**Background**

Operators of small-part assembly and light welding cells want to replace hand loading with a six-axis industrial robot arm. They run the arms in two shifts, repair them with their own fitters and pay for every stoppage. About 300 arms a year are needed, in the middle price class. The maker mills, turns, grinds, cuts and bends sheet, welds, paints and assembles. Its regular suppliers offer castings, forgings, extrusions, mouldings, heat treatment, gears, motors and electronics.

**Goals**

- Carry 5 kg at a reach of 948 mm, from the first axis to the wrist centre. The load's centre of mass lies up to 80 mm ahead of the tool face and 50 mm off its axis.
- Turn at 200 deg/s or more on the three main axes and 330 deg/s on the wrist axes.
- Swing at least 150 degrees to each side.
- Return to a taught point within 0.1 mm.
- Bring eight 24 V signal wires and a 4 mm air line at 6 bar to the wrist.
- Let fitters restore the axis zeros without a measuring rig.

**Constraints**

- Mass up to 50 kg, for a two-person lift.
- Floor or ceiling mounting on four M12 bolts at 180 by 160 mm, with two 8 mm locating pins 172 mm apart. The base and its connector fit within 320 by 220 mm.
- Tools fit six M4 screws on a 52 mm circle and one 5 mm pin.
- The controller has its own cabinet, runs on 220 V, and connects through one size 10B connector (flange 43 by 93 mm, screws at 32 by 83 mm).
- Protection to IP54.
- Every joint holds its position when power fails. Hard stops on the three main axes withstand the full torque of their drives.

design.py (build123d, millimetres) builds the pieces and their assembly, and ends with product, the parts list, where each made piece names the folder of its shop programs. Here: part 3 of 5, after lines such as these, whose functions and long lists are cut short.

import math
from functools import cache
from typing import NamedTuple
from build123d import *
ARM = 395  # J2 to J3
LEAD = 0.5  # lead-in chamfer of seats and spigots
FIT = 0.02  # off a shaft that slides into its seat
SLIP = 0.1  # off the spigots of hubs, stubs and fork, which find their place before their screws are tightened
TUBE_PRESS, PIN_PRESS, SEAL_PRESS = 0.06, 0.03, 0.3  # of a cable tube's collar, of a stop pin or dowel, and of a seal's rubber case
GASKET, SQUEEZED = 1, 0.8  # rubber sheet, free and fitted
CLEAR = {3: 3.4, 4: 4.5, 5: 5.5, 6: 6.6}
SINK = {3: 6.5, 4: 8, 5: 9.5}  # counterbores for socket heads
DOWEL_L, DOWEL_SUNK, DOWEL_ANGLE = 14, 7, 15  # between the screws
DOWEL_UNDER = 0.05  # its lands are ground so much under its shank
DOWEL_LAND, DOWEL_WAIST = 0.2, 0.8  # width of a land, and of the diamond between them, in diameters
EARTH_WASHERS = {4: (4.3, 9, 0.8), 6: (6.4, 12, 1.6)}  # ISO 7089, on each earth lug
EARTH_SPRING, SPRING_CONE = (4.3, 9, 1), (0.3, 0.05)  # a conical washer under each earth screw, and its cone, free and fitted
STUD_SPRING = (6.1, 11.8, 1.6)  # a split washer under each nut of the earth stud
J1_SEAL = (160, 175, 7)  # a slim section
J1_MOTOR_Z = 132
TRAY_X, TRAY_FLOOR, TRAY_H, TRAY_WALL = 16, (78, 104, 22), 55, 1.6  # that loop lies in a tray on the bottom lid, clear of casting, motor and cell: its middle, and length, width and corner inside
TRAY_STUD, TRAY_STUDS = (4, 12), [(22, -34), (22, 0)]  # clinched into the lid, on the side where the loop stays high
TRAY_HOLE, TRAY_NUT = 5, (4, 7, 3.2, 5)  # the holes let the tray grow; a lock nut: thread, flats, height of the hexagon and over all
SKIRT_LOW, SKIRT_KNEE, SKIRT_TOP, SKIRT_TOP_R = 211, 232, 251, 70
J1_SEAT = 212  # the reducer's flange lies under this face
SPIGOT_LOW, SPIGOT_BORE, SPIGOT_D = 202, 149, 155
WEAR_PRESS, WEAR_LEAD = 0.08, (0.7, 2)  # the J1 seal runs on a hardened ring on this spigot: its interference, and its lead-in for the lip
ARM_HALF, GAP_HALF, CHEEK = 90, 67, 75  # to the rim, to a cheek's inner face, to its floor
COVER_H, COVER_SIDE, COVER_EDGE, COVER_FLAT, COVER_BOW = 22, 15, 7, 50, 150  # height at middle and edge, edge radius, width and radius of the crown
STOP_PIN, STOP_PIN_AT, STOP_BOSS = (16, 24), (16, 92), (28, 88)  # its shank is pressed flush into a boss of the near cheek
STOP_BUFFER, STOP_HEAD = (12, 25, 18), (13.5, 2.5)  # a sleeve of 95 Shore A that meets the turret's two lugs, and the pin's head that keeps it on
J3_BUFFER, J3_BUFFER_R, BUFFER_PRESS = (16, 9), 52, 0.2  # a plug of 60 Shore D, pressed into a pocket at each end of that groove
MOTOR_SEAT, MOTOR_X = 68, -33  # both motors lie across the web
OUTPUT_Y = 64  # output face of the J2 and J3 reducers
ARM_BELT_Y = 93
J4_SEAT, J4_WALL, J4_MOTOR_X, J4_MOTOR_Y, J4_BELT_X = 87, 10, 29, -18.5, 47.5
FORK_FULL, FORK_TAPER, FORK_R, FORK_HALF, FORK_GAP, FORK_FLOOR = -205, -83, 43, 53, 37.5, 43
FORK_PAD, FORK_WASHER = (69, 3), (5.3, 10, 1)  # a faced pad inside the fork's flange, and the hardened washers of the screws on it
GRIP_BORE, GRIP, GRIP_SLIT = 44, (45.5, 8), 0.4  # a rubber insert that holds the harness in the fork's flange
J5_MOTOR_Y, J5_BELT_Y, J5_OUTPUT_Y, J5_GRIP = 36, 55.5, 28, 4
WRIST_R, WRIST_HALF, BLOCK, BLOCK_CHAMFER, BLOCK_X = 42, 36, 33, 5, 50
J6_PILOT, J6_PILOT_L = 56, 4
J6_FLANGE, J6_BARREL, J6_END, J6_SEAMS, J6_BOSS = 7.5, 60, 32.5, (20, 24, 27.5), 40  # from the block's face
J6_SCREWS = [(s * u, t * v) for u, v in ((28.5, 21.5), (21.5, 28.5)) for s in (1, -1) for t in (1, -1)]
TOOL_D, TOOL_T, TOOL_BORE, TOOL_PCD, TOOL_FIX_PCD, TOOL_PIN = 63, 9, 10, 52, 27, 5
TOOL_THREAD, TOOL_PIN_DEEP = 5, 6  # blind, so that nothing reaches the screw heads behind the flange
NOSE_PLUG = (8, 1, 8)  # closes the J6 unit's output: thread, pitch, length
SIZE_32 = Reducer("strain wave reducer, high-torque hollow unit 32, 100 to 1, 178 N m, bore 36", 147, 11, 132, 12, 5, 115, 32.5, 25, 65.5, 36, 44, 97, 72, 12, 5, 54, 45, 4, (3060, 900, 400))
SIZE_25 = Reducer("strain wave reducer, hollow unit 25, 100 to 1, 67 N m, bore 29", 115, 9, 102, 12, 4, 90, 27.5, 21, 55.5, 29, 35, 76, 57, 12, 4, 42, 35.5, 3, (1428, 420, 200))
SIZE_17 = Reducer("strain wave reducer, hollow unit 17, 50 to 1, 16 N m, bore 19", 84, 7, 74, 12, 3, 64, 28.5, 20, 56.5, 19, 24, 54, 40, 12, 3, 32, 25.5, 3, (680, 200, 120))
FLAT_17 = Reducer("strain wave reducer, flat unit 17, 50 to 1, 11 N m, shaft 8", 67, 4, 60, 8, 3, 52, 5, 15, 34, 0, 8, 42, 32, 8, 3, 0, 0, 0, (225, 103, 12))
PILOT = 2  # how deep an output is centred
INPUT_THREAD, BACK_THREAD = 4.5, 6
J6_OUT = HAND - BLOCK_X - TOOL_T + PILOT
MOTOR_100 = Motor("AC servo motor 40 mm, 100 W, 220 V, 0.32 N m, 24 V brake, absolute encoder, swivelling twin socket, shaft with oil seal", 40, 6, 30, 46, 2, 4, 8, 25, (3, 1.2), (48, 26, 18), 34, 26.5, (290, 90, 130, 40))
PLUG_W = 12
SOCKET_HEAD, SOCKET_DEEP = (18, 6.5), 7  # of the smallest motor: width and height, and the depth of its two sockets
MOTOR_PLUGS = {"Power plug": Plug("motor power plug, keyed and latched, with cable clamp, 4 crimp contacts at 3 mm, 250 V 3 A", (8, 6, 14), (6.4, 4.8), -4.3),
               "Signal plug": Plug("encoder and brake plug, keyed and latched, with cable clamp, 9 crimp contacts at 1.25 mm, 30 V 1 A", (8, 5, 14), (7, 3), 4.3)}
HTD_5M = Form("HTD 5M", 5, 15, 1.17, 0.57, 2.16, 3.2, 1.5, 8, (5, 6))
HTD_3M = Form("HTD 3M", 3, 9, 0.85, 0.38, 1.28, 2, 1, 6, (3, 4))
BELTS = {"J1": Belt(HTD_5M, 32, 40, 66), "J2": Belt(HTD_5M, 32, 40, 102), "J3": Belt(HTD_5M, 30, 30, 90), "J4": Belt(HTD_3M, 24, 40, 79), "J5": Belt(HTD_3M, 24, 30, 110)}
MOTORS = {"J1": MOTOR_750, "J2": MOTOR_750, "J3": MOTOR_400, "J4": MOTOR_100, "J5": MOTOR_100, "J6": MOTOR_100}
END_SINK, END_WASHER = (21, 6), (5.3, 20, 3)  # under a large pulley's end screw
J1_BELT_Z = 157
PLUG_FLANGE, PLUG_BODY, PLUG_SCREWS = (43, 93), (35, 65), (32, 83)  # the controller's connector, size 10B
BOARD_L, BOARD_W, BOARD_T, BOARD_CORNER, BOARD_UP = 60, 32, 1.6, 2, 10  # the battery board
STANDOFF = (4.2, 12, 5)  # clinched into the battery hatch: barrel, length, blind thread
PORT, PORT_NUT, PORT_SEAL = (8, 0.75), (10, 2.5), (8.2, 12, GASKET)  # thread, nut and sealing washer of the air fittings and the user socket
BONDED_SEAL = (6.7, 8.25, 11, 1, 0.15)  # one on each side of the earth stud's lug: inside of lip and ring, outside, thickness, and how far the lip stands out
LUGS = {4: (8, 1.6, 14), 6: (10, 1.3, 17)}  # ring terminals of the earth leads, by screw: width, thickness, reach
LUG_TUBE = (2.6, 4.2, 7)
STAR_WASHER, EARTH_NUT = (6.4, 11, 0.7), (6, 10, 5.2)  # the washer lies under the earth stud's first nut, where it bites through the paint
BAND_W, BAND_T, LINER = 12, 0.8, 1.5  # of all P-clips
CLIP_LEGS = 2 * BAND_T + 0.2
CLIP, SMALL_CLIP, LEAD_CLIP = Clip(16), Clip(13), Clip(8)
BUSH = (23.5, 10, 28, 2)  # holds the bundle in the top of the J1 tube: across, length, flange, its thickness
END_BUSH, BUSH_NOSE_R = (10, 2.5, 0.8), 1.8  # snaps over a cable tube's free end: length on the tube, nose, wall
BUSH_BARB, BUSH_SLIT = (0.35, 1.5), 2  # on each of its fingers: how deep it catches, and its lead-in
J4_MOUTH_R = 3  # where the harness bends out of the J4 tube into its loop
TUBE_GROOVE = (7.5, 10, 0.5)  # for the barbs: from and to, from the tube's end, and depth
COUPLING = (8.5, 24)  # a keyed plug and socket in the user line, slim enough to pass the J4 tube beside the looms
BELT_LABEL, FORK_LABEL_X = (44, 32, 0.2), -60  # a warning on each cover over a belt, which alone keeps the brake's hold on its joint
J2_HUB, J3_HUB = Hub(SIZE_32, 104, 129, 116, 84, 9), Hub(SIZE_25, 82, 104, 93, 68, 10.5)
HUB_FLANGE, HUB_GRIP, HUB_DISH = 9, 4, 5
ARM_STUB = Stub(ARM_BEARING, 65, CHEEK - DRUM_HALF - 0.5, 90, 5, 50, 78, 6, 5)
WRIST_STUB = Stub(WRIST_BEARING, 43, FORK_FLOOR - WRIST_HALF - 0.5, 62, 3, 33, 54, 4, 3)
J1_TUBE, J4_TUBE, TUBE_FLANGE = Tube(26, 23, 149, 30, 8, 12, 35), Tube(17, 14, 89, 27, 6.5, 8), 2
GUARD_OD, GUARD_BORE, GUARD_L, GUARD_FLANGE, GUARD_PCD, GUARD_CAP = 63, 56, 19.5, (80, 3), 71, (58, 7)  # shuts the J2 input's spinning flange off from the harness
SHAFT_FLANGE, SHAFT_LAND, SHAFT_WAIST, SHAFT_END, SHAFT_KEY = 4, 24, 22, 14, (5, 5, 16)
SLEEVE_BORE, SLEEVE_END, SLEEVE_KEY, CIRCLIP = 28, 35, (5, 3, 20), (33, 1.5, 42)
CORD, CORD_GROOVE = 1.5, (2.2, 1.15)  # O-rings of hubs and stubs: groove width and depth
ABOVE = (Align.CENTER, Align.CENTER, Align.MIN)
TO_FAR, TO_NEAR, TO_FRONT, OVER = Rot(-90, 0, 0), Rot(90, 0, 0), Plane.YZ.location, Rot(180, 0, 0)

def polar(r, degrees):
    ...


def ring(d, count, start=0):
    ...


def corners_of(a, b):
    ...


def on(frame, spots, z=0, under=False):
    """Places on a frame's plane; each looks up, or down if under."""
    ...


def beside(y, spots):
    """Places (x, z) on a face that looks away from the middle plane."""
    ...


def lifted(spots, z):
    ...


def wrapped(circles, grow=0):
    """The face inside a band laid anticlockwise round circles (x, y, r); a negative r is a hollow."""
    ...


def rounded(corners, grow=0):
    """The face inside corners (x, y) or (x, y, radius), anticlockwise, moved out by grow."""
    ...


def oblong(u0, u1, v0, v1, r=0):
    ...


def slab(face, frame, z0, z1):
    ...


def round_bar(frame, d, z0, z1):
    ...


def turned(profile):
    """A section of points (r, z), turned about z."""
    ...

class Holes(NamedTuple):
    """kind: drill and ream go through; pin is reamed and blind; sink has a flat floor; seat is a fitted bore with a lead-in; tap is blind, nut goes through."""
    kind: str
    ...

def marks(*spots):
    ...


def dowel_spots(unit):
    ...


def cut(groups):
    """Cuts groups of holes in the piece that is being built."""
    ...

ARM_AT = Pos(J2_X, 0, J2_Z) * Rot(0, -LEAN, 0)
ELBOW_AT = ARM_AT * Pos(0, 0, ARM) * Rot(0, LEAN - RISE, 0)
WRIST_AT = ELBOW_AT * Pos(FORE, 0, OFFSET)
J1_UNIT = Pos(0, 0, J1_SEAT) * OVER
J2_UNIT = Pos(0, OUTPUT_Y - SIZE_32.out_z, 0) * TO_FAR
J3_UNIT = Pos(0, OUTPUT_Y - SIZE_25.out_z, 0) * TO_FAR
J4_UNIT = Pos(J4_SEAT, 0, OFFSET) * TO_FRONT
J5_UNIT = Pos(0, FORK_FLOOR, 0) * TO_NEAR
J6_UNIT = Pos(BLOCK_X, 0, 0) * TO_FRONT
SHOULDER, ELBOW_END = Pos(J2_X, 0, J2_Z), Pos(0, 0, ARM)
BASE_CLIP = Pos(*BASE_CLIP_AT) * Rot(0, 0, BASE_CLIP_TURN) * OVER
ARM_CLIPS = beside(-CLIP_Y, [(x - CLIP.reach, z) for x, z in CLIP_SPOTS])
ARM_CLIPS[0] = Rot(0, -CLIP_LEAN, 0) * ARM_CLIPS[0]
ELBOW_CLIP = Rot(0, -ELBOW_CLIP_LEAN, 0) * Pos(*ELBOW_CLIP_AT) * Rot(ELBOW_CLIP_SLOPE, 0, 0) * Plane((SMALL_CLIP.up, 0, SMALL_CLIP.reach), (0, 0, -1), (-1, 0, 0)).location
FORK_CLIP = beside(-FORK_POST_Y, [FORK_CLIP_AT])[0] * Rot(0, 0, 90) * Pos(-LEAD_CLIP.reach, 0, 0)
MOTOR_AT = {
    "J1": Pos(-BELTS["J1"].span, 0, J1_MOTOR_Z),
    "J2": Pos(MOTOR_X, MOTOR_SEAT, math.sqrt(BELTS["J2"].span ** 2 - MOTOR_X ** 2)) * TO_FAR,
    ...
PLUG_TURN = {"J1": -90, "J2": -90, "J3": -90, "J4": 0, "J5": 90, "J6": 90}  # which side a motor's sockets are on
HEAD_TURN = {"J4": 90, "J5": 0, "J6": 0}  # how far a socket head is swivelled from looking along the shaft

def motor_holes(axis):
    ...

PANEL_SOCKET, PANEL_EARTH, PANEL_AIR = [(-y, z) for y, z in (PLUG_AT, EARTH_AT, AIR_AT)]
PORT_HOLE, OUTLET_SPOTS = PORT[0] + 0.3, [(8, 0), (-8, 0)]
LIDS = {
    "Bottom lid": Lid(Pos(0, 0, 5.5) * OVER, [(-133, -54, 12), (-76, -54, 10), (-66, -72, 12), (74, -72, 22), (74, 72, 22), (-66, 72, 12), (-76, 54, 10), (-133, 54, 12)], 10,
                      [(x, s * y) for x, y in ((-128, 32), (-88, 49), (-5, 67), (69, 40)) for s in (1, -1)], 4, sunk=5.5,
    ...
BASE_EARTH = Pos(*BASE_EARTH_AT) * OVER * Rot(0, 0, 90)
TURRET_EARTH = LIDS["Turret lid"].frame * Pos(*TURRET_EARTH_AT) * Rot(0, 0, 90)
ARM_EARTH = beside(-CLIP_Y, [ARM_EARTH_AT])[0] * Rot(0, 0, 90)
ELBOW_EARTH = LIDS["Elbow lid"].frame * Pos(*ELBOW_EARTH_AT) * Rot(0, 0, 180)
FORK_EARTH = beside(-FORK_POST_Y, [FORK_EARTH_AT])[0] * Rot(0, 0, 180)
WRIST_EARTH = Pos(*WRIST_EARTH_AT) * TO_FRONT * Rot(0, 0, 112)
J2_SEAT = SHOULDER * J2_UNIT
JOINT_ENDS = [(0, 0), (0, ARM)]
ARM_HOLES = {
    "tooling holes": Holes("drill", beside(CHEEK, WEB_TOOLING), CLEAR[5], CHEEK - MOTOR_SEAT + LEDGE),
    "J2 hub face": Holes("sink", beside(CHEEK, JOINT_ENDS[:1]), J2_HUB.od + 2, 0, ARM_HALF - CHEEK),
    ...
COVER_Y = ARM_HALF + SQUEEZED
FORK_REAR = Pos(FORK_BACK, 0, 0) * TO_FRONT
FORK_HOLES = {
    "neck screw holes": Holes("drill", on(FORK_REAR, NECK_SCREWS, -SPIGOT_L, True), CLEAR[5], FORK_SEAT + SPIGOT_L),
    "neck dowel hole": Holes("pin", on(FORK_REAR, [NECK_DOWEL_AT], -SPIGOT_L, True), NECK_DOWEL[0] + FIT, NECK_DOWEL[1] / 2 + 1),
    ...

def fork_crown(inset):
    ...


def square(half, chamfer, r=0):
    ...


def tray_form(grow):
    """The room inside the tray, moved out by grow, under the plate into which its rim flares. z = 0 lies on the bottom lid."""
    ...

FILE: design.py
def make_loop_tray():
    with BuildPart() as tray:
        add(tray_form(TRAY_WALL))
        add(tray_form(0), mode=Mode.SUBTRACT)
        split(bisect_by=Plane.XY.offset(TRAY_H), keep=Keep.BOTTOM)
        with Locations(*TRAY_STUDS):
            Hole(TRAY_HOLE / 2)
    return tray.part


# ================================================================ turned pieces
def broken(profile):
    """A section whose corners (r, z, c) are chamfered by c."""
    points = []
    for before, here, after in zip(profile[-1:] + profile, profile, profile[1:] + profile[:1]):
        p = Vector(here[:2])
        points += [tuple(p + (Vector(q[:2]) - p).normalized() * here[2])[:2] for q in (before, after)] if len(here) > 2 else [here]
    return points


def cord_groove(r, z):
    width, depth = CORD_GROOVE
    return [(r, z - width / 2), (r - depth, z - width / 2), (r - depth, z + width / 2), (r, z + width / 2)]


CORD_Y = (CHEEK + GAP_HALF) / 2 + 0.5
HUB_TOP = CHEEK + HUB_FLANGE - OUTPUT_Y


def hub_section(hub):
    """z = 0 lies on the reducer's output."""
    bore, pilot, body, seat = hub.unit.shaft / 2 + 1, (hub.unit.out_d + FIT) / 2, (hub.body - SLIP) / 2, CHEEK - OUTPUT_Y
    return broken([(bore, 0, LEAD), (pilot, 0), (pilot, -PILOT, LEAD), (body, -PILOT, 1), *cord_groove(body, CORD_Y - OUTPUT_Y), (body, seat), (hub.od / 2, seat, LEAD),
                   (hub.od / 2, HUB_TOP, 1), (hub.dish / 2, HUB_TOP, LEAD), (hub.dish / 2, HUB_TOP - HUB_DISH), (bore, HUB_TOP - HUB_DISH, LEAD)])


def hub_holes(hub):
    d, inner, outer = hub.unit.out_screw, ring(hub.unit.out_pcd, hub.unit.out_count), ring(hub.pcd, 12, 15)
    floor, head = HUB_TOP - HUB_DISH, CHEEK - OUTPUT_Y + HUB_GRIP
    return {"output screw recesses": Holes("sink", on(Pos(), inner, floor), SINK[d], floor - hub.grip),
            "output screw holes": Holes("drill", on(Pos(), inner, hub.grip), CLEAR[d], hub.grip),
            "dowel hole": Holes("ream", on(Pos(), dowel_spots(hub.unit), floor), d + FIT, floor),
            "cheek screw recesses": Holes("sink", on(Pos(), outer, HUB_TOP), SINK[d], HUB_TOP - head),
            "cheek screw holes": Holes("drill", on(Pos(), outer, head), CLEAR[d], HUB_GRIP)}


def make_hub(hub):
    with BuildPart() as part:
        add(turned(hub_section(hub)))
        cut(hub_holes(hub))
    return part.part


def stub_section(stub):
    """z = 0 lies on the cheek, and the journal looks down."""
    journal, body, end = stub.bearing[0] / 2 - 0.005, (stub.body - SLIP) / 2, -stub.body_l - 0.5 - stub.bearing[2]
    groove = cord_groove(body, CORD_Y - CHEEK) if stub is ARM_STUB else []
    return broken([(stub.bore / 2, end, 1.5), (journal, end, LEAD), (journal, -stub.body_l), (body, -stub.body_l, LEAD), *groove, (body, 0),
                   (stub.od / 2, 0, LEAD), (stub.od / 2, stub.flange, LEAD), (stub.bore / 2, stub.flange, 2)])


def stub_holes(stub):
    return {"screw holes": Holes("drill", on(Pos(), ring(stub.pcd, stub.count, 45 * (stub.count == 4)), stub.flange), CLEAR[stub.screw], stub.flange)}


def make_stub(stub):
    with BuildPart() as part:
        add(turned(stub_section(stub)))
        cut(stub_holes(stub))
    return part.part


def tube_section(tube):
    """z = 0 is the end of the collar, which is pressed in."""
    collar = (tube.collar + TUBE_PRESS) / 2
    low = -tube.collar_l - TUBE_FLANGE
    flange = [(tube.od / 2, low), (tube.shoulder / 2, low, 0.3), (tube.shoulder / 2, -tube.collar_l, 0.3), (collar, -tube.collar_l)]
    step = flange if tube.shoulder else [(tube.od / 2, -tube.collar_l), (collar, -tube.collar_l, LEAD)]
    (near, far, deep), r = TUBE_GROOVE, tube.od / 2
    groove = [(x, z - tube.length) for x, z in ((r, near), (r - deep, near), (r - deep, far), (r, far))]
    mouth = (tube.bore / 2, 0) if tube is J4_TUBE else (tube.bore / 2, 0, 1.5)
    return broken([(tube.bore / 2, -tube.length, LEAD), (r, -tube.length, 0.3), *groove, *step, (collar, 0, LEAD), mouth])


def make_cable_tube(tube):
    with BuildPart() as part:
        add(turned(tube_section(tube)))
        if tube is J4_TUBE:
            fillet(part.edges().group_by(Axis.Z)[-1].filter_by(GeomType.CIRCLE).sort_by(SortBy.RADIUS)[0], J4_MOUTH_R)
    return part.part


def bush_section(tube):
    """z = 0 lies on the tube's end. The barbs' backs are square; the fingers are lifted to take the bush off."""
    (length, nose, wall), (catch, lead), groove = END_BUSH, BUSH_BARB, TUBE_GROOVE[0] + 2 * SLIP
    bore, seat, barb = tube.bore / 2, (tube.od + SLIP) / 2, tube.od / 2 - catch
    return broken([(bore, -nose), (seat + wall, -nose, 0.4), (seat + wall, length, 0.2), (seat, length), (barb, length - lead), (barb, groove), (seat, groove), (seat, 0), (bore, 0)])


def make_end_bush(tube):
    """Its round nose is what the harness slides on."""
    with BuildPart() as bush:
        add(turned(bush_section(tube)))
        fillet(bush.edges().group_by(Axis.Z)[0].filter_by(GeomType.CIRCLE).sort_by(SortBy.RADIUS)[0], BUSH_NOSE_R)
        with PolarLocations(tube.od / 2, tube.fingers):
            Box(2 * BUSH_SLIT, BUSH_SLIT, END_BUSH[0], align=ABOVE, mode=Mode.SUBTRACT)
    return bush.part


def wear_ring_section(stock=0):
    """z = 0 lies under the turret's skirt; stock is left in the bore and on the track for grinding."""
    bore, track, low = (SPIGOT_D - WEAR_PRESS) / 2 - stock, (J1_SEAL[0] - FIT) / 2, SPIGOT_LOW - SKIRT_LOW
    deep, long = WEAR_LEAD
    return broken([(bore, low, 0.3 + stock), (track - deep, low), (track + stock, low + long * (1 + stock / deep)), (track + stock, 0, 0.3 + stock), (bore, 0, LEAD + stock)])


def make_wear_ring():
    return turned(wear_ring_section())


def stop_pin_section():
    """z = 0 is the shoulder on which the buffer lies; the waist is not yet cut."""
    shank, (head, high) = (STOP_PIN[0] + PIN_PRESS) / 2, STOP_HEAD
    end = -STOP_BUFFER[2] - high
    return broken([(0, end), (STOP_BUFFER[0] / 2 - 0.25, end), (head / 2, end + high - LEAD), (head / 2, 0), (shank, 0, LEAD), (shank, STOP_PIN[1], LEAD), (0, STOP_PIN[1])])


def make_stop_pin():
    with BuildPart() as pin:
        add(turned(stop_pin_section()))
        add(make_stop_buffer(), mode=Mode.SUBTRACT)
    return pin.part


def make_stop_buffer():
    bore, od, length = STOP_BUFFER
    with BuildPart() as buffer:
        with BuildSketch():
            Circle(od / 2)
            Circle(bore / 2, mode=Mode.SUBTRACT)
        extrude(amount=-length)
    return buffer.part


def make_j3_buffer():
    with BuildPart() as buffer:
        Cylinder(J3_BUFFER[0] / 2, J3_BUFFER[1], align=ABOVE)
    return buffer.part


GUARD_SCREWS = ring(GUARD_PCD, 3)
GUARD_HOLES = {"screw holes": Holes("drill", on(Pos(), GUARD_SCREWS, GUARD_FLANGE[1]), CLEAR[3], GUARD_FLANGE[1])}


def guard_section():
    """z = 0 lies on the back of the reducer; the end cap is pressed against the step in the bore."""
    (flange, t), (seat, deep) = GUARD_FLANGE, GUARD_CAP
    return broken([(GUARD_BORE / 2, 0, LEAD), (flange / 2, 0, LEAD), (flange / 2, t, LEAD), (GUARD_OD / 2, t), (GUARD_OD / 2, GUARD_L, 1),
                   (seat / 2, GUARD_L, LEAD), (seat / 2, GUARD_L - deep), (GUARD_BORE / 2, GUARD_L - deep)])


def make_input_guard():
    with BuildPart() as guard:
        add(turned(guard_section()))
        cut(GUARD_HOLES)
    return guard.part


def input_holes(unit):
    return {"screw holes": Holes("drill", on(Pos(), ring(unit.in_pcd, 6), -SHAFT_FLANGE, True), CLEAR[unit.in_screw], SHAFT_FLANGE)}


def shaft_shoulder(unit):
    """From the reducer's input end to the pulley's hub."""
    return ARM_BELT_Y - HTD_5M.half - HTD_5M.hub - (OUTPUT_Y + 1 - unit.length)


PULLEY_L = 2 * HTD_5M.half + HTD_5M.hub
SHAFT_SEAT = PULLEY_L - END_SINK[1] - 0.5
KEY_SUNK, SLEEVE_KEY_SUNK, END_THREAD = 3, 1.8, 13


def shaft_section(unit):
    shoulder, end = shaft_shoulder(unit), (SHAFT_END - FIT) / 2
    land = (unit.bore - FIT) / 2
    return broken([(0, -SHAFT_FLANGE), (unit.in_d / 2, -SHAFT_FLANGE, LEAD), (unit.in_d / 2, 0, LEAD), (land, 0), (land, SHAFT_LAND, 1), (SHAFT_WAIST / 2, SHAFT_LAND),
                   (SHAFT_WAIST / 2, shoulder, LEAD), (end, shoulder), (end, shoulder + SHAFT_SEAT, LEAD), (0, shoulder + SHAFT_SEAT)])


def key_place(r, z):
    """The floor of a keyway, which looks along x; u runs along the shaft."""
    return Plane((r, 0, z), (0, 0, 1), (1, 0, 0)).location


def shaft_key_at(unit):
    return key_place(SHAFT_END / 2 - KEY_SUNK, shaft_shoulder(unit) + SHAFT_SEAT / 2)


def key_shape(key):
    return wrapped([(s * (key[2] - key[0]) / 2, 0, key[0] / 2) for s in (1, -1)])


def make_input_shaft(unit):
    with BuildPart() as shaft:
        add(turned(shaft_section(unit)))
        add(slab(key_shape(SHAFT_KEY), shaft_key_at(unit), 0, SHAFT_KEY[1]), mode=Mode.SUBTRACT)
        cut({**input_holes(unit), "end thread": Holes("tap", [Pos(0, 0, shaft_shoulder(unit) + SHAFT_SEAT)], 5, END_THREAD)})
    return shaft.part


SLEEVE_SEAT = J1_SEAT - SIZE_32.low - J1_BELT_Z - HTD_5M.half  # from the reducer's input end to the pulley
SLEEVE_CLIPS = SLEEVE_SEAT - CIRCLIP[1], SLEEVE_SEAT + PULLEY_L
SLEEVE_KEY_AT = key_place(SLEEVE_END / 2 - SLEEVE_KEY_SUNK, SLEEVE_SEAT + PULLEY_L / 2)


def sleeve_section():
    land, r, end = (SIZE_32.bore - FIT) / 2, (SLEEVE_END - FIT) / 2, SLEEVE_CLIPS[1] + 4
    grooves = [spot for z in SLEEVE_CLIPS for spot in ((r, z - 0.05), (CIRCLIP[0] / 2, z - 0.05), (CIRCLIP[0] / 2, z + CIRCLIP[1] + 0.05), (r, z + CIRCLIP[1] + 0.05))]
    return broken([(SLEEVE_BORE / 2, -SHAFT_FLANGE, LEAD), (SIZE_32.in_d / 2, -SHAFT_FLANGE, LEAD), (SIZE_32.in_d / 2, 0, LEAD), (land, 0), (land, SIZE_32.length), (r, SIZE_32.length + 1),
                   *grooves, (r, end, LEAD), (SLEEVE_BORE / 2, end, LEAD)])


def make_input_sleeve():
    with BuildPart() as sleeve:
        add(turned(sleeve_section()))
        add(slab(key_shape(SLEEVE_KEY), SLEEVE_KEY_AT, 0, SLEEVE_KEY[1]), mode=Mode.SUBTRACT)
        cut(input_holes(SIZE_32))
    return sleeve.part


TOOL_TOP, TOOL_GRIP = TOOL_T - PILOT, 2.8
TOOL_FIX = ring(TOOL_FIX_PCD, 6, 30)
TOOL_HOLES = {
    "screw recesses": Holes("sink", on(Pos(), TOOL_FIX, TOOL_TOP), SINK[4], TOOL_TOP - TOOL_GRIP),
    "screw holes": Holes("drill", on(Pos(), TOOL_FIX, TOOL_GRIP), CLEAR[4], TOOL_GRIP),
    "tool threads": Holes("tap", on(Pos(), ring(TOOL_PCD, 6), TOOL_TOP), 4, TOOL_THREAD),
    "dowel hole": Holes("pin", on(Pos(), [polar(TOOL_PCD / 2, 210)], TOOL_TOP), TOOL_PIN, TOOL_PIN_DEEP),
    "zero mark": marks(*beside(TOOL_D / 2, [(0, TOOL_TOP - TOOL_T / 2)]))}


def tool_section():
    pilot = (J6_BOSS + FIT) / 2
    return broken([(TOOL_BORE / 2, 0), (pilot, 0), (pilot, -PILOT, LEAD), (TOOL_D / 2, -PILOT, LEAD), (TOOL_D / 2, TOOL_TOP, LEAD), (TOOL_BORE / 2, TOOL_TOP, LEAD)])


def make_tool_flange():
    with BuildPart() as flange:
        add(turned(tool_section()))
        cut(TOOL_HOLES)
    return flange.part


# ================================================================ bought: reducers
RUN = 0.4  # between parts of a unit that turn in each other


def output_spots(unit):
    return on(Pos(), ring(unit.out_pcd, unit.out_count), unit.out_z)


def input_spots(unit):
    return on(Pos(), ring(unit.in_pcd, 6), unit.low, True)


def back_spots(unit):
    """The largest unit has tapped holes in its back cover."""
    return on(Pos(0, 0, -unit.depth) * OVER, GUARD_SCREWS * (unit is SIZE_32))


def dowel_holes(unit):
    return Holes("sink", on(Pos(), dowel_spots(unit) * (unit in (SIZE_32, SIZE_25)), unit.out_z), unit.out_screw - PIN_PRESS, DOWEL_SUNK)


def flange_spots(unit):
    """Where the heads of the flange screws lie; the flat unit is put in output first."""
    spots = ring(unit.pcd, unit.count, 15 * (unit is SIZE_17))
    return on(Pos(), spots, unit.flange) if unit.bore else on(Pos(), spots, -unit.flange, True)


@cache
def make_reducer_housing(unit):
    r, shaft, top = unit.body / 2, unit.shaft / 2 + RUN, unit.out_z - 3
    low, high = (0, unit.flange) if unit.bore else (-unit.flange, 0)
    with BuildPart() as housing:
        add(turned(broken([(shaft, -unit.depth), (r, -unit.depth, LEAD), (r, low), (unit.od / 2, low), (unit.od / 2, high), (r, high), (r, top, LEAD),
                           (unit.out_d / 2 + RUN, top), (unit.out_d / 2 + RUN, 2), (shaft, 2)])))
        cut({"screw holes": Holes("drill", flange_spots(unit), CLEAR[unit.screw], unit.flange), "threads": Holes("sink", back_spots(unit), 3, BACK_THREAD)})
    return housing.part


@cache
def make_reducer_output(unit):
    shaft, low = unit.shaft / 2 + RUN, 2 + RUN
    with BuildPart() as output:
        add(turned(broken([(shaft, low), (unit.out_d / 2, low), (unit.out_d / 2, unit.out_z, LEAD), (shaft, unit.out_z)])))
        cut({"threads": Holes("sink", output_spots(unit), unit.out_screw, 1.5 * unit.out_screw), "dowel hole": dowel_holes(unit)})
    return output.part


@cache
def make_wave_generator(unit):
    r, top = unit.shaft / 2, unit.out_z + 1
    with BuildPart() as shaft:
        if unit.bore:
            add(turned(broken([(unit.bore / 2, unit.low, 0.3), (unit.in_d / 2, unit.low, LEAD), (unit.in_d / 2, -unit.depth - RUN), (r, -unit.depth - RUN), (r, top, LEAD), (unit.bore / 2, top)])))
            cut({"threads": Holes("sink", input_spots(unit), unit.in_screw, INPUT_THREAD)})
        else:
            add(turned(broken([(0, unit.low), (r, unit.low, LEAD), (r, top - 2), (0, top - 2)])))
            add(shaft_key(MOTOR_100, unit.low + 1, -unit.depth - 1))
    return shaft.part


NOSE_CUP, NOSE_CAM, NOSE_RING = (36, 24), (8, MOTOR_100.shaft_l - J6_PILOT_L), 52  # cup: across, floor; cam: from, to; circle of the bearing's screws
NOSE_MOTOR = on(Pos(), motor_holes("J6"), -J6_PILOT_L, True)
NOSE_OUT = on(Pos(), TOOL_FIX, J6_OUT)


def make_nose_housing():
    r, cup = J6_BARREL / 2, NOSE_CUP[0] / 2 + 1 + RUN
    seams = [spot for z in J6_SEAMS for spot in ((r, z - 0.4), (r - 0.4, z), (r, z + 0.4))]
    with BuildPart() as housing:
        add(slab(rounded(square(BLOCK, BLOCK_CHAMFER, 3)), Pos(), 0, J6_FLANGE))
        add(turned(broken([(0, -J6_PILOT_L), (J6_PILOT / 2, -J6_PILOT_L, LEAD), (J6_PILOT / 2, 1), (r, 1), *seams, (r, J6_END, LEAD), (0, J6_END)])))
        add(turned([(0, -J6_PILOT_L), (MOTOR_100.pilot / 2 + 0.02, -J6_PILOT_L), (MOTOR_100.pilot / 2 + 0.02, NOSE_CAM[0] - 1), (cup, NOSE_CAM[0] - 1), (cup, NOSE_CUP[1] - RUN),
                    (J6_BOSS / 2 + RUN, NOSE_CUP[1] - RUN), (J6_BOSS / 2 + RUN, J6_END), (0, J6_END)]), mode=Mode.SUBTRACT)
        add([screw_head(3).moved(spot) for spot in on(Pos(), ring(NOSE_RING, 16), J6_END)])
        cut({"screw holes": Holes("drill", on(Pos(), J6_SCREWS, J6_FLANGE), CLEAR[4], J6_FLANGE), "motor threads": Holes("sink", NOSE_MOTOR, 4, 8)})
    return housing.part


def make_nose_output():
    r, floor = NOSE_CUP[0] / 2, NOSE_CUP[1]
    with BuildPart() as output:
        add(turned(broken([(r, NOSE_CAM[0]), (r + 1, NOSE_CAM[0]), (r + 1, floor), (J6_BOSS / 2, floor), (J6_BOSS / 2, J6_OUT, LEAD), (NOSE_PLUG[0] / 2, J6_OUT), (NOSE_PLUG[0] / 2, floor + 3), (r, floor + 3)])))
        cut({"threads": Holes("sink", NOSE_OUT, 4, 6)})
    return output.part


def make_nose_plug():
    """Its slight taper is left off"""
    d, _, length = NOSE_PLUG
    with BuildPart() as plug:
        add(turned(broken([(0, -length), (d / 2, -length, LEAD), (d / 2, 0, 0.3), (0, 0)])))
        add(hexagon(d / 2, -length / 2, 0), mode=Mode.SUBTRACT)
    return plug.part


def make_nose_wave_generator():
    low, top = NOSE_CAM
    with BuildPart() as cam:
        add(turned([(MOTOR_100.shaft / 2, low), (NOSE_CUP[0] / 2 - RUN, low), (NOSE_CUP[0] / 2 - RUN, low + 6), (8, low + 6), (8, top + 2), (CLEAR[3] / 2, top + 2), (CLEAR[3] / 2, top), (MOTOR_100.shaft / 2, top)]))
        add(shaft_key(MOTOR_100, low, top, 0.1), mode=Mode.SUBTRACT)
    return cam.part


# ================================================================ bought: motors
MOTOR_PILOT, ROTOR_END = 2.5, 8


def shaft_key(motor, z0, z1, play=0):
    width, high = motor.key
    return slab(rounded(oblong(0, motor.shaft / 2 + high + play, -width / 2, width / 2)), Pos(), z0, z1)


def motor_case(motor, z0, z1):
    """A square case whose corners are hollowed for the screws."""
    with BuildPart() as case:
        with BuildSketch(Plane.XY.offset(z0)):
            add(rounded(square(motor.frame / 2, motor.frame / 4 + 1)))
            with Locations(*ring(motor.pcd, 4, 45)):
                Circle(0.8 * motor.screw + 1, mode=Mode.SUBTRACT)
        extrude(amount=z1 - z0)
    return case.part


@cache
def make_stator(motor):
    with BuildPart() as stator:
        add(motor_case(motor, -motor.lengths[0], -motor.flange))
        add([slab(rounded(square(motor.frame / 2, motor.frame / 13)), Pos(), -motor.flange, 0), round_bar(Pos(), motor.pilot, 0, MOTOR_PILOT)])
        add([round_bar(Pos(), motor.shaft + 2 * RUN, -motor.flange - 3, MOTOR_PILOT), round_bar(Pos(), motor.frame / 2 + 2 * RUN, -motor.lengths[0], -motor.flange - 2)], mode=Mode.SUBTRACT)
        cut({"screw holes": Holes("drill", on(Pos(), ring(motor.pcd, motor.count, 45)), CLEAR[motor.screw], motor.flange)})
    return stator.part


@cache
def make_rotor(motor):
    r, core, back = motor.shaft / 2 - 0.005, motor.frame / 4, -motor.lengths[0] + RUN
    end, front = -sum(motor.lengths[:2]) - ROTOR_END, -motor.flange - 2 - RUN
    with BuildPart() as rotor:
        add(turned(broken([(0, end), (r, end), (r, back), (core, back), (core, front), (r, front), (r, motor.shaft_l, LEAD), (0, motor.shaft_l)])))
        add(shaft_key(motor, 7, motor.shaft_l - 2))
        cut({"end thread": Holes("sink", [Pos(0, 0, motor.shaft_l)], 3, 8)})
    return rotor.part


@cache
def make_brake(motor):
    with BuildPart() as brake:
        add(motor_case(motor, -sum(motor.lengths[:2]), -motor.lengths[0]))
        Cylinder(motor.shaft / 2 + RUN, 2 * sum(motor.lengths), mode=Mode.SUBTRACT)
    return brake.part


def plug_middle(motor):
    return (motor.cap / 2 + motor.plug) / 2, -sum(motor.lengths) + motor.lengths[2] / 2


@cache
def make_encoder(motor):
    """The encoder's cap, with the neck of the socket head. The larger motors' power and signal sockets are drawn as one block"""
    top, low, middle = -sum(motor.lengths[:2]), -sum(motor.lengths), plug_middle(motor)[1]
    with BuildPart() as cap:
        add(turned(broken([(0, low), (motor.cap / 2, low, 2), (motor.cap / 2, top), (motor.shaft / 2 + RUN, top), (motor.shaft / 2 + RUN, top - ROTOR_END - RUN), (0, top - ROTOR_END - RUN)])))
        if motor is MOTOR_100:
            add(round_bar(Pos(0, 0, middle) * TO_FAR, PLUG_W - 1, motor.cap / 2 - 3, motor.plug - SOCKET_HEAD[1]))
        else:
            add(slab(rounded(oblong(-PLUG_W / 2, PLUG_W / 2, motor.cap / 2 - 3, motor.plug, 2)), Pos(), middle - PLUG_W / 2, middle + PLUG_W / 2))
    return cap.part


def plug_nose(plug):
    """One corner is cut off as a key."""
    u, v = plug.nose[0] / 2, plug.nose[1] / 2
    return slab(rounded([(u, -v), (u, v - 1), (u - 1, v), (-u, v), (-u, -v)]), Pos(plug.aside, 0, PLUG_W / 2), -SOCKET_DEEP, 0)


@cache
def make_socket_head():
    """It swivels about y, and its sockets look up."""
    with BuildPart() as head:
        with BuildSketch():
            RectangleRounded(*SOCKET_HEAD, 2.5)
        extrude(amount=PLUG_W / 2, both=True)
        add([plug_nose(plug) for plug in MOTOR_PLUGS.values()], mode=Mode.SUBTRACT)
    return head.part


@cache
def make_motor_plug(name):
    """It is drawn in the socket head's frame, without its contacts and latch"""
    plug = MOTOR_PLUGS[name]
    with BuildPart() as part:
        with BuildSketch(Plane((plug.aside, 0, PLUG_W / 2))):
            RectangleRounded(*plug.body[:2], 2)
        extrude(amount=plug.body[2])
        add(plug_nose(plug))
    return part.part


# ================================================================ bought: belts and pulleys
def make_belt(belt):
    """The motor's pulley turns about the origin, the reducer's at x = span."""
    form, (r1, r2), slant = belt.form, belt.radii, belt.slant
    run, wrap = belt.span * math.cos(slant), r2 * (math.pi - 2 * slant)

    def spot(s, out):
        if run < s <= run + wrap:
            x, y = polar(r2 + out, math.degrees(math.pi / 2 - slant - (s - run) / r2))
            return belt.span + x, y
        if s > 2 * run + wrap:
            return polar(r1 + out, math.degrees(slant - math.pi / 2 - (s - 2 * run - wrap) / r1))
        side, s = (1, s) if s <= run else (-1, 2 * run + wrap - s)
        return (r1 + out) * math.sin(slant) + s * math.cos(slant), side * ((r1 + out) * math.cos(slant) - s * math.sin(slant))

    tooth = [(-0.46, 0), (-0.2, 0.85), (0.2, 0.85), (0.46, 0)]  # as parts of a groove's width and depth
    inside = [spot((k + 0.5) * form.pitch + u * form.groove, -form.land - h * form.depth) for k in range(belt.teeth) for u, h in tooth]
    with BuildPart() as part:
        extrude(Face(wrapped([(0, 0, r1), (belt.span, 0, r2)], form.back).outer_wire(), [Wire.make_polygon(inside)]), amount=form.width / 2, both=True)
    return part.part


def pulley(form, teeth, bore, key=None, hub=0, rims=(1, -1)):
    """z = 0 is the middle of the belt; the hub lies below. key: width and height over the bore."""
    r = teeth * form.pitch / (2 * math.pi) - form.land - 0.03
    grooves = [(Vector(r - h * form.depth, u * form.groove)).rotate(Axis.Z, 360 * k / teeth) for k in range(teeth) for u, h in ((-0.52, 0.03), (-0.3, 1), (0.3, 1), (0.52, 0.03))]
    with BuildPart() as part:
        extrude(Face(Wire.make_polygon(grooves)), amount=form.half - form.rim, both=True)
        add([round_bar(Pos(), 2 * (r + 1.4 * form.rim), s * (form.half - form.rim), s * form.half) for s in rims])
        if hub:
            add(round_bar(Pos(), hub, -form.half, -form.half - form.hub))
        Cylinder(bore / 2, 4 * form.half, mode=Mode.SUBTRACT)
        if key:
            Box(bore / 2 + key[1] + 0.1, key[0], 4 * form.half, align=(Align.MIN, Align.CENTER, Align.CENTER), mode=Mode.SUBTRACT)
    return part.part


def set_screw_at(axis, hubless=False):
    """The top of the set screw that bears on a pulley's key."""
    form, motor = BELTS[axis].form, MOTORS[axis]
    return key_place(motor.shaft / 2 + motor.key[1] + form.screw[1], 0 if hubless else -form.half - form.hub / 2)


def make_motor_pulley(axis):
    """It has a rim on the hub's side only, so that the belt slides on; the large pulley's two rims guide the belt."""
    belt, motor, top = BELTS[axis], MOTORS[axis], set_screw_at(axis)
    with BuildPart() as part:
        add(pulley(belt.form, belt.small, motor.shaft, motor.key, 2 * top.position.X, rims=[-1]))
        add(round_bar(top, belt.form.screw[0], -top.position.X, 1), mode=Mode.SUBTRACT)
    return part.part


def make_j1_pulley():
    return pulley(HTD_5M, BELTS["J1"].large, SLEEVE_END, (SLEEVE_KEY[0], SLEEVE_KEY[1] - SLEEVE_KEY_SUNK), SLEEVE_END + 15)


def make_arm_pulley(axis):
    with BuildPart() as part:
        add(pulley(HTD_5M, BELTS[axis].large, SHAFT_END, (SHAFT_KEY[0], SHAFT_KEY[1] - KEY_SUNK), SHAFT_END + 18))
        cut({"recess": Holes("sink", [Pos(0, 0, HTD_5M.half)], *END_SINK), "lead-in": Holes("seat", [Pos(0, 0, -HTD_5M.half - HTD_5M.hub) * OVER], SHAFT_END, 1)})
    return part.part


J4_INPUT = J4_SEAT + SIZE_17.low - J4_BELT_X  # the reducer's input end, from the middle of the belt
J4_PULLEY_SCREWS = on(Pos(), ring(SIZE_17.in_pcd, 6), -HTD_3M.half, True)


def make_j4_pulley():
    with BuildPart() as part:
        add(pulley(HTD_3M, BELTS["J4"].large, SIZE_17.bore))
        cut({"pilot": Holes("sink", [Pos(0, 0, HTD_3M.half)], SIZE_17.in_d + FIT, HTD_3M.half - J4_INPUT), "screw holes": Holes("drill", J4_PULLEY_SCREWS, CLEAR[3], 2 * HTD_3M.half)})
    return part.part


def make_j5_pulley():
    top = set_screw_at("J5", True)
    with BuildPart() as part:
        add(pulley(HTD_3M, BELTS["J5"].large, FLAT_17.shaft + FIT, MOTOR_100.key))
        add(round_bar(top, HTD_3M.screw[0], -top.position.X, 6), mode=Mode.SUBTRACT)
    return part.part


# ================================================================ bought: bearings, seals, fasteners and fittings
HEADS = {3: (5.5, 2.5), 4: (7, 3), 5: (8.5, 4), 6: (10, 5), 10: (16, 8)}  # ISO 4762: head, key
BUTTONS = {3: (5.7, 1.65, 2), 4: (7.6, 2.2, 2.5)}  # ISO 7380: head, height, key


def hexagon(across, z0, z1):
    return slab(rounded(ring(across / math.cos(math.radians(30)), 6)), Pos(), z0, z1)


@cache
def screw_head(d):
    with BuildPart() as head:
        add(turned(broken([(0, 0), (HEADS[d][0] / 2, 0), (HEADS[d][0] / 2, d, d / 12), (0, d)])))
        add(hexagon(HEADS[d][1], 0.45 * d, d), mode=Mode.SUBTRACT)
    return head.part

@cache
def make_screw(standard, d, length):
    with BuildPart() as screw:
        add(turned(broken([(0, -length), (d / 2, -length, 0.12 * d), (d / 2, 0), (0, 0)])))
        if standard == "ISO4762":
            add(screw_head(d))
        elif standard == "ISO7380":
            across, high, key = BUTTONS[d]
            add(turned([(0, 0), (across / 2, 0), (across / 2, 0.15 * high), (0.44 * across, 0.5 * high), (0.33 * across, 0.82 * high), (0.22 * across, high), (0, high)]))
            add(hexagon(key, 0.3 * high, high), mode=Mode.SUBTRACT)
        else:
            add(hexagon(d / 2, -0.4 * length, 0), mode=Mode.SUBTRACT)
    return screw.part


@cache
def make_nut(d, across, high):
    with BuildPart() as nut:
        add(hexagon(across, 0, high))
        Hole(d / 2)
    return nut.part


@cache
def make_ring(bore, od, high, edge=0.2):
    return turned(broken([(bore / 2, 0, edge), (od / 2, 0, edge), (od / 2, high, edge), (bore / 2, high, edge)]))


def balls_of(size):
    """The radius of a bearing's ball circle, and its balls' diameter."""
    return (size[0] + size[1]) / 4, (size[1] - size[0]) / 4


@cache
def make_bearing_ring(size, outer):
    (middle, ball), width = balls_of(size), size[2]
    r0, r1 = (middle + 0.3 * ball, size[1] / 2) if outer else (size[0] / 2, middle - 0.3 * ball)
    with BuildPart() as race:
        with BuildSketch(Plane.XZ):
            Polygon(*broken(oblong(r0, r1, 0, width, 0.04 * width)), align=None)
            with Locations((middle, width / 2)):
                Circle(0.52 * ball, mode=Mode.SUBTRACT)
            if outer:  # with a seal on each side
                with Locations(*[(middle + 0.1, share * width) for share in (0.1, 0.9)]):
                    Rectangle(0.6 * ball, 0.08 * width)
        revolve(axis=Axis.Z)
    return race.part


@cache
def make_bearing_balls(size):
    (middle, ball), half = balls_of(size), size[2] / 2
    with BuildPart() as balls:
        add(turned([c[:2] for c in oblong(middle - 0.175 * ball, middle + 0.175 * ball, half - 0.2 * ball, half + 0.6 * ball)]))
        with Locations(*on(Pos(), ring(2 * middle, 28), half)):
            Sphere(ball / 2)
    return balls.part


def make_lip_seal(size):
    """Its steel case and garter spring are drawn as one with the rubber"""
    r, outer, width = size[0] / 2, (size[1] + SEAL_PRESS) / 2, size[2]
    return turned([(outer, 0), (outer, width), (r + 0.6, width), (r + 0.6, 0.55 * width), (r - 0.2, 0.3 * width), (r + 1, 0.1 * width), (r + 2, 0.1 * width), (r + 2, width - 1.5), (outer - 1.5, width - 1.5), (outer - 1.5, 0)])


def cord_bore(body):
    return round(body - 2 * CORD_GROOVE[1] - 0.2, 1)


def make_o_ring(body):
    with BuildPart() as cord:
        Torus((cord_bore(body) + CORD) / 2, CORD / 2)
    return cord.part


def make_end_cap(size):
    """A steel cup in a thin coat of rubber, drawn as one"""
    r, width = (size[0] + SEAL_PRESS) / 2, size[1]
    return turned(broken([(0, 0), (0, -2), (r - 2, -2), (r - 2, -width), (r, -width, LEAD), (r, 0, LEAD)]))


def make_key(key):
    with BuildPart() as part:
        extrude(key_shape(key), amount=key[1], dir=(0, 0, 1))
    return part.part


def make_circlip():
    with BuildPart() as clip:
        with BuildSketch():
            with Locations((0.7, 0)):
                Circle(CIRCLIP[2] / 2 - 1.2)
            with Locations(*[polar(CIRCLIP[0] / 2 + 2.6, 180 + s * 13) for s in (1, -1)]):
                Circle(3)
                Circle(1.2, mode=Mode.SUBTRACT)
            Circle(CIRCLIP[0] / 2, mode=Mode.SUBTRACT)
            Rectangle(CIRCLIP[2], 3, align=(Align.MAX, Align.CENTER), mode=Mode.SUBTRACT)
        extrude(amount=CIRCLIP[1])
    return clip.part


@cache
def make_pin(d, length):
    """z = 0 is the end that goes in first."""
    return turned(broken([(0, 0), (0.45 * d, 0), (d / 2, 0.2 * d), (d / 2, length, 0.06 * d), (0, length)]))


@cache
def make_diamond_pin(d):
    """Its shank is round. Four flats on the end that stands out leave two lands, which look along y."""
    land, waist = DOWEL_LAND * d / 2, DOWEL_WAIST * d / 2
    high = math.sqrt((d / 2) ** 2 - land ** 2)
    with BuildPart() as pin:
        add(make_pin(d, DOWEL_L))
        with BuildSketch(Plane.XY.offset(DOWEL_SUNK)):
            Circle(d)
            Circle((d - DOWEL_UNDER) / 2, mode=Mode.SUBTRACT)
            Polygon((waist, 0), (land, high), (d, high), (d, -high), (land, -high), align=None)
            mirror(about=Plane.YZ)
        extrude(amount=DOWEL_L - DOWEL_SUNK, mode=Mode.SUBTRACT)
    return pin.part


def clip_bend(clip):
    """Where a clip's band turns from its loop into its upper leg: the radii of both, the angle under the loop's middle, and x of the bend's centre."""
    r, bend = clip.up - BAND_T / 2, LINER + BAND_T / 2
    fall = math.degrees(math.asin((clip.up - CLIP_LEGS - LINER) / (r + bend)))
    return r, bend, fall, polar(r + bend, fall)[0]


@cache
def make_clip_band(clip):
    """The bundle runs along y over the origin, the screw's hole lies on x."""
    (r, bend, fall, x), upper, end = clip_bend(clip), CLIP_LEGS - BAND_T / 2, clip.reach + BAND_W / 2
    with BuildPart() as band:
        with BuildLine(Plane.XZ) as path:
            Line((end, BAND_T / 2), (0, BAND_T / 2))
            CenterArc((0, clip.up), r, -90, -270 - fall)
            CenterArc((x, upper + bend), bend, 180 - fall, 90 + fall)
            Line((x, upper), (end, upper))
        with BuildSketch(Plane((end, 0, BAND_T / 2), (0, 1, 0), (-1, 0, 0))):
            Rectangle(BAND_W, BAND_T)
        sweep(path=path.line)
        with Locations((clip.reach, 0)):
            Cylinder(END_WASHER[0] / 2, 10, mode=Mode.SUBTRACT)
        fillet(band.edges().filter_by(Axis.Z).group_by(Axis.X)[-1], 0.4 * BAND_W)
    return band.part


@cache
def make_clip_liner(clip):
    r, bend, fall, x = clip_bend(clip)
    with BuildPart() as rubber:
        with BuildSketch(Plane.YZ) as channel:
            add(rounded(oblong(-0.6 * BAND_W, 0.6 * BAND_W, -BAND_T, BAND_T + LINER)))
            add(rounded(oblong(-BAND_W / 2 - 0.05, BAND_W / 2 + 0.05, -0.05, BAND_T + 0.05)), mode=Mode.SUBTRACT)
            add(rounded(oblong(2 - BAND_W / 2, BAND_W / 2 - 2, -1.1, 0.1)), mode=Mode.SUBTRACT)
        extrude(amount=x - bend - BAND_T)
        revolve(channel.sketch, axis=Axis((0, 0, clip.up), (0, 1, 0)), revolution_arc=270 + fall - math.degrees((BAND_T + LINER) / r))
        split(bisect_by=Plane.XY)
    return rubber.part


def make_cable_grip():
    """Slit, so that it is laid round lines that have their plugs."""
    with BuildPart() as grip:
        add(turned(broken([(0, 0), (GRIP[0] / 2, 0, 1.5), (GRIP[0] / 2, GRIP[1]), (0, GRIP[1])])))
        for name, (r, angle) in BRANCH.items():
            with Locations(Location(polar(GRIP_SPREAD * r, angle), angle)):
                Cylinder(WIRES[name] / 2, GRIP[1], align=ABOVE, mode=Mode.SUBTRACT)
                Box(GRIP[0], GRIP_SLIT, GRIP[1], align=(Align.MIN, Align.CENTER, Align.MIN), mode=Mode.SUBTRACT)
    return grip.part


def make_cable_bush():
    (od, length, flange, t), r = BUSH, CLIP.bundle / 2
    with BuildPart() as bush:
        add(turned(broken([(r, -length, LEAD), (od / 2, -length, LEAD), (od / 2, 0), (flange / 2, 0), (flange / 2, t, LEAD), (r, t, 1)])))
        Box(flange, GRIP_SLIT, 4 * length, align=(Align.MIN, Align.CENTER, Align.CENTER), mode=Mode.SUBTRACT)
    return bush.part


def make_coupling():
    """Plug and socket, mated, are drawn as one"""
    r, length = COUPLING[0] / 2, COUPLING[1]
    return turned(broken([(0, 0), (r, 0, 1.5), (r, length / 2 - 0.4), (r - 0.4, length / 2), (r, length / 2 + 0.4), (r, length, 1.5), (0, length)]))


def make_belt_label():
    with BuildPart() as label:
        with BuildSketch():
            RectangleRounded(*BELT_LABEL[:2], 3)
        extrude(amount=BELT_LABEL[2])
    return label.part


def make_fork_label():
    """It is bent to the crown of the fork's cover."""
    long, wide, t = BELT_LABEL
    with BuildPart() as label:
        add(slab(rounded(oblong(FORK_LABEL_X - long / 2, FORK_LABEL_X + long / 2, -wide / 2, wide / 2, 3)), TO_FAR, FORK_HALF, FORK_HALF + 20))
        add(fork_crown(-t), mode=Mode.INTERSECT)
        add(fork_crown(0), mode=Mode.SUBTRACT)
    return label.part


def make_standoff():
    """Its hexagon head, which is pressed flush into the sheet, is drawn as part of the barrel"""
    r, length, deep = STANDOFF[0] / 2, *STANDOFF[1:]
    return turned(broken([(0, 0), (r, 0), (r, length, 0.2), (1.5, length), (1.5, length - deep), (0, length - deep)]))


def make_tray_stud():
    """Its ribbed head, which is pressed flush into the sheet, is drawn as part of the shank"""
    d, length = TRAY_STUD
    return turned(broken([(0, 0), (d / 2, 0), (d / 2, length, 0.12 * d), (0, length)]))


def make_tray_nut():
    d, across, flats, high = TRAY_NUT
    with BuildPart() as nut:
        add(make_nut(d, across, flats))
        add(turned(broken([(d / 2, flats), (across / 2 - 0.2, flats), (across / 2 - 0.2, high, LEAD), (d / 2, high)])))
    return nut.part


def make_star_washer():
    """It is drawn pressed flat."""
    bore, od, t = STAR_WASHER
    with BuildPart() as washer:
        with BuildSketch():
            Circle(od / 2)
            Circle(bore / 2, mode=Mode.SUBTRACT)
            with PolarLocations(od / 2, 12):
                Rectangle(2.4, 0.4, mode=Mode.SUBTRACT)
        extrude(amount=t)
    return washer.part


@cache
def make_earth_spring():
    """It is drawn free; the screw presses it nearly flat."""
    (bore, od, t), cone = EARTH_SPRING, SPRING_CONE[0]
    return turned([(bore / 2, cone), (od / 2, 0), (od / 2, t), (bore / 2, t + cone)])


@cache
def make_stud_spring():
    """It is drawn pressed flat; free, it is twice as high."""
    with BuildPart() as washer:
        add(make_ring(*STUD_SPRING))
        Box(STUD_SPRING[1], 0.6, STUD_SPRING[2], align=(Align.MIN, Align.CENTER, Align.MIN), mode=Mode.SUBTRACT)
    return washer.part


def make_bonded_seal_ring():
    return make_ring(*BONDED_SEAL[1:4], 0.05)


def make_bonded_seal_lip():
    r, web, t, lip = BONDED_SEAL[0] / 2, BONDED_SEAL[1] / 2 - 0.01, *BONDED_SEAL[3:]
    low = [(r, 0.3 * t), (r + (web - r) / 4, -lip), ((r + web) / 2, -lip), (web, 0)]
    return turned(low + [(x, t - z) for x, z in low[::-1]])


def make_lug(d):
    """The palm lies on z = 0, and the wire leaves along x."""
    (width, t, reach), (bore, tube, barrel) = LUGS[d], LUG_TUBE
    with BuildPart() as lug:
        with BuildSketch():
            add(wrapped([(0, 0, width / 2), (reach - barrel, 0, tube / 2)]))
            Circle(d / 2 + 0.15, mode=Mode.SUBTRACT)
        extrude(amount=t)
        with BuildSketch(Plane.YZ.offset(reach)):
            with Locations((0, tube / 2 + 0.05)):
                Circle(tube / 2)
                Circle(bore / 2, mode=Mode.SUBTRACT)
        extrude(amount=-barrel)
    return lug.part


PLUG_FOOT, PLUG_HIGH, PLUG_INSIDE, PORT_INSIDE = 4, 29, 4.8, 12


def make_connector():
    (wide, long), (across, along) = PLUG_FLANGE, PLUG_BODY
    with BuildPart() as connector:
        add([slab(rounded(oblong(-wide / 2, wide / 2, -long / 2, long / 2, 4)), Pos(), 0, PLUG_FOOT), slab(rounded(oblong(-wide / 2, wide / 2, -along / 2 - 4, along / 2 + 4, 4)), Pos(), 0, PLUG_HIGH)])
        add(slab(rounded(oblong(0.5 - across / 2, across / 2 - 0.5, 0.5 - along / 2, along / 2 - 0.5, 2)), Pos(), -PLUG_INSIDE, 0))
        add(slab(rounded(oblong(-across / 2, across / 2, -along / 2, along / 2, 2)), Pos(), PLUG_HIGH - 12, PLUG_HIGH), mode=Mode.SUBTRACT)
        with Locations((0, along / 6, PLUG_HIGH - 12)):
            with GridLocations(6, 7, 5, 4):
                Cylinder(1.25, 9, align=ABOVE)
        with Locations((0, -along / 4, PLUG_HIGH - 12)):
            with GridLocations(3.2, 3.2, 9, 4):
                Cylinder(0.5, 9, align=ABOVE)
        cut({"screw holes": Holes("drill", on(Pos(), corners_of(PLUG_SCREWS[0] / 2, PLUG_SCREWS[1] / 2), PLUG_FOOT), CLEAR[4], PLUG_FOOT)})
    return connector.part


def make_connector_gasket():
    with BuildPart() as gasket:
        with BuildSketch():
            RectangleRounded(*PLUG_FLANGE, 4)
            RectangleRounded(*PLUG_BODY, 2, mode=Mode.SUBTRACT)
            with GridLocations(*PLUG_SCREWS, 2, 2):
                Circle(2.1, mode=Mode.SUBTRACT)
        extrude(amount=GASKET)
    return gasket.part


def make_port(outside, bore):
    """An air fitting or socket that passes through a plate and is held by a nut."""
    with BuildPart() as port:
        add([hexagon(PORT_SEAL[1], 0, 2), round_bar(Pos(), PORT[0], -PORT_INSIDE, 0)])
        add(turned(broken([(0, 2), (PORT[0] / 2 + 0.5, 2), (PORT[0] / 2 + 0.5, outside, LEAD), (0, outside)])))
        Hole(bore / 2)
    return port.part


# ================================================================ places in the robot
LINKS = {"J1": Pos(), "J2": ARM_AT, "J3": ARM_AT, "J4": ELBOW_AT, "J5": WRIST_AT, "J6": WRIST_AT}
FLANGE = {axis: LINKS[axis] * MOTOR_AT[axis] for axis in MOTORS}
MOTOR = {axis: FLANGE[axis] * Rot(0, 0, PLUG_TURN[axis]) for axis in MOTORS}
HEAD = {axis: MOTOR[axis] * Pos(0, MOTOR_100.plug - SOCKET_HEAD[1] / 2, plug_middle(MOTOR_100)[1]) * Rot(0, turn, 0) for axis, turn in HEAD_TURN.items()}
UNITS = {"J1": SIZE_32, "J2": SIZE_32, "J3": SIZE_25, "J4": SIZE_17, "J5": FLAT_17}
HOUSING = {"J1": J1_UNIT, "J2": J2_SEAT, "J3": ELBOW_AT * J3_UNIT, "J4": ELBOW_AT * J4_UNIT, "J5": WRIST_AT * J5_UNIT, "J6": WRIST_AT * J6_UNIT}
OUTPUT = {**HOUSING, "J2": ARM_AT * J2_UNIT, "J3": ARM_AT * ELBOW_END * J3_UNIT}
BELT_UP = {"J1": J1_BELT_Z - J1_MOTOR_Z, "J2": ARM_BELT_Y - MOTOR_SEAT, "J3": ARM_BELT_Y - MOTOR_SEAT, "J4": J4_BELT_X - J4_MOTOR_X, "J5": J5_BELT_Y - J5_MOTOR_Y}


def belt_place(axis):
    motor = Plane(FLANGE[axis])
    toward = HOUSING[axis].position - motor.origin
    return Plane(motor.origin + motor.z_dir * BELT_UP[axis], toward - motor.z_dir * toward.dot(motor.z_dir), motor.z_dir).location


BELT = {axis: belt_place(axis) for axis in BELTS}
SMALL = {axis: BELT[axis] * Rot(0, 0, BELTS[axis].phases[0]) for axis in BELTS}
LARGE = {axis: BELT[axis] * Pos(BELTS[axis].span, 0, 0) * Rot(0, 0, BELTS[axis].phases[1]) for axis in BELTS}
ROTOR = {"J6": FLANGE["J6"], **{axis: SMALL[axis] * Pos(0, 0, -BELT_UP[axis]) for axis in BELTS}}
INPUT = {axis: Plane(HOUSING[axis].position, Plane(LARGE[axis]).x_dir, Plane(HOUSING[axis]).z_dir).location for axis in BELTS}
SHAFT = {axis: INPUT[axis] * Pos(0, 0, UNITS[axis].low) for axis in ("J1", "J2", "J3")}
HUBS = {"J2": J2_HUB, "J3": J3_HUB}
HUB = {axis: OUTPUT[axis] * Pos(0, 0, UNITS[axis].out_z) for axis in HUBS}
WASHER = {axis: LARGE[axis] * Pos(0, 0, HTD_5M.half - END_SINK[1]) for axis in HUBS}
STUB = {"J2": ARM_AT * Pos(0, -CHEEK, 0) * TO_NEAR, "J3": ARM_AT * Pos(0, -CHEEK, ARM) * TO_NEAR, "J5": WRIST_AT * Pos(0, -FORK_FLOOR, 0) * TO_NEAR}
BEARING = {axis: STUB[axis] * Pos(0, 0, -stub.body_l - 0.5 - stub.bearing[2]) for axis, stub in (("J2", ARM_STUB), ("J3", ARM_STUB), ("J5", WRIST_STUB))}
CLIPS = {CLIP: [ARM_AT * ARM_CLIPS[0], BASE_CLIP, ARM_AT * ARM_CLIPS[1]], SMALL_CLIP: [ELBOW_AT * ELBOW_CLIP], LEAD_CLIP: [WRIST_AT * FORK_CLIP]}
EARTHS = {"Base": ("base", BASE_EARTH), "Turret": ("turret", TURRET_EARTH), "Arm": ("upper arm", ARM_AT * ARM_EARTH), "Elbow": ("elbow", ELBOW_AT * ELBOW_EARTH),
          "Fork": ("forearm", WRIST_AT * FORK_EARTH), "Wrist": ("wrist", WRIST_AT * WRIST_EARTH)}
ON_LUGS = lifted([place for _, place in EARTHS.values()], LUGS[4][1])
SPRUNG = {4: EARTH_WASHERS[4][2] + EARTH_SPRING[2] + SPRING_CONE[1], 6: EARTH_WASHERS[6][2] + STUD_SPRING[2]}  # a plain and a spring washer, fitted
STOP_AT = ARM_AT * ARM_HOLES["stop pin hole"].spots[0] * Pos(0, 0, -STOP_PIN[1])
DOWELS = {axis: OUTPUT[axis] * dowel_holes(UNITS[axis]).spots[0] * Pos(0, 0, -DOWEL_SUNK) * Rot(0, 0, DOWEL_ANGLE) for axis in SHAFT}
GUARD = J2_SEAT * Pos(0, 0, -SIZE_32.depth) * OVER
TOOL = HOUSING["J6"] * Pos(0, 0, J6_OUT)
LID_LINKS = {"Bottom lid": ("base", Pos()), "Connector plate": ("base", Pos()), "Battery hatch": ("base", Pos()), "Turret lid": ("turret", Pos()), "Elbow lid": ("elbow", ELBOW_AT),
             "Elbow back lid": ("elbow", ELBOW_AT), "Fork hatch": ("forearm", WRIST_AT), "Outlet plate": ("forearm", WRIST_AT)}
SEAT = {name: LID_LINKS[name][1] * lid.frame for name, lid in LIDS.items()}
LID = {name: SEAT[name] * Pos(0, 0, lid.gasket[1]) for name, lid in LIDS.items()}
LID_FACE = {name: LID[name] * Pos(0, 0, lid.t) for name, lid in LIDS.items()}
LABELS = [LID_FACE["Bottom lid"] * Pos(-60, 0, 0), ARM_AT * beside(COVER_Y + COVER_H, JOINT_ENDS[:1])[0], LID_FACE["Elbow back lid"] * Pos(0, -9, 0)]  # over the belts of J1, of J2 and J3, and of J4
PANEL, PANEL_FACE = LID["Connector plate"], LID_FACE["Connector plate"]
BOARD = LID["Battery hatch"] * Pos(0, 0, -BOARD_UP) * Rot(0, 180, 0)
TRAY = Pos(TRAY_X, 0, LID["Bottom lid"].position.Z)
TRAY_SEATS = on(TRAY, TRAY_STUDS, TRAY_WALL)
PORTS = on(PANEL_FACE, [PANEL_AIR], SQUEEZED) + on(LID_FACE["Outlet plate"], OUTLET_SPOTS, SQUEEZED)
INLET_OUT, OUTLET_OUT = 21, 3.5
STUD_LUG = PANEL * Pos(*PANEL_EARTH, -BONDED_SEAL[3]) * OVER * Rot(0, 0, -90)
STUD_SEALS = [STUD_LUG * Pos(0, 0, z) for z in (-BONDED_SEAL[3], LUGS[6][1])]
# The stud's first nut clamps plate, seals and inner lug for good. The site's earth lug goes between two washers under the second.
STUD_STACKS = [PANEL_FACE * Pos(*PANEL_EARTH, STAR_WASHER[2] + k * (SPRUNG[6] + EARTH_NUT[2] + EARTH_WASHERS[6][2])) for k in range(2)]
STUD_WASHERS = [STUD_STACKS[0], *lifted(STUD_STACKS[1:], -EARTH_WASHERS[6][2]), STUD_STACKS[1]]
GRIP_AT = WRIST_AT * FORK_REAR * Pos(0, 0, FORK_PAD[1])


class Screws(NamedTuple):
    body: str
    d: int
    length: int
    places: list
    standard: str = "ISO4762"


def mouths(frame, holes, up=0):
    return lifted([frame * spot for spot in holes.spots], up)


def far_ends(frame, holes):
    return [spot * OVER for spot in mouths(frame, holes, -holes.depth)]


FORK_SEATS = far_ends(WRIST_AT, FORK_HOLES["neck screw holes"])
CARRIER = {"J1": "base", "J2": "upper arm", "J3": "upper arm", "J4": "elbow", "J5": "forearm", "J6": "wrist"}
HOUSED = {"J1": "turret", "J2": "turret", "J3": "elbow", "J4": "elbow", "J5": "forearm", "J6": "wrist"}
DRIVEN = {"J1": "base", "J2": "upper arm", "J3": "upper arm", "J4": "forearm", "J5": "wrist", "J6": "flange"}
SCREWS = {
    **{f"{axis} flange screw": Screws(HOUSED[axis], UNITS[axis].screw, length, [HOUSING[axis] * spot for spot in flange_spots(UNITS[axis])])
       for axis, length in (("J1", 20), ("J2", 20), ("J3", 16), ("J4", 12), ("J5", 10))},
    "J6 flange screw": Screws("wrist", 4, 16, on(HOUSING["J6"], J6_SCREWS, J6_FLANGE)),
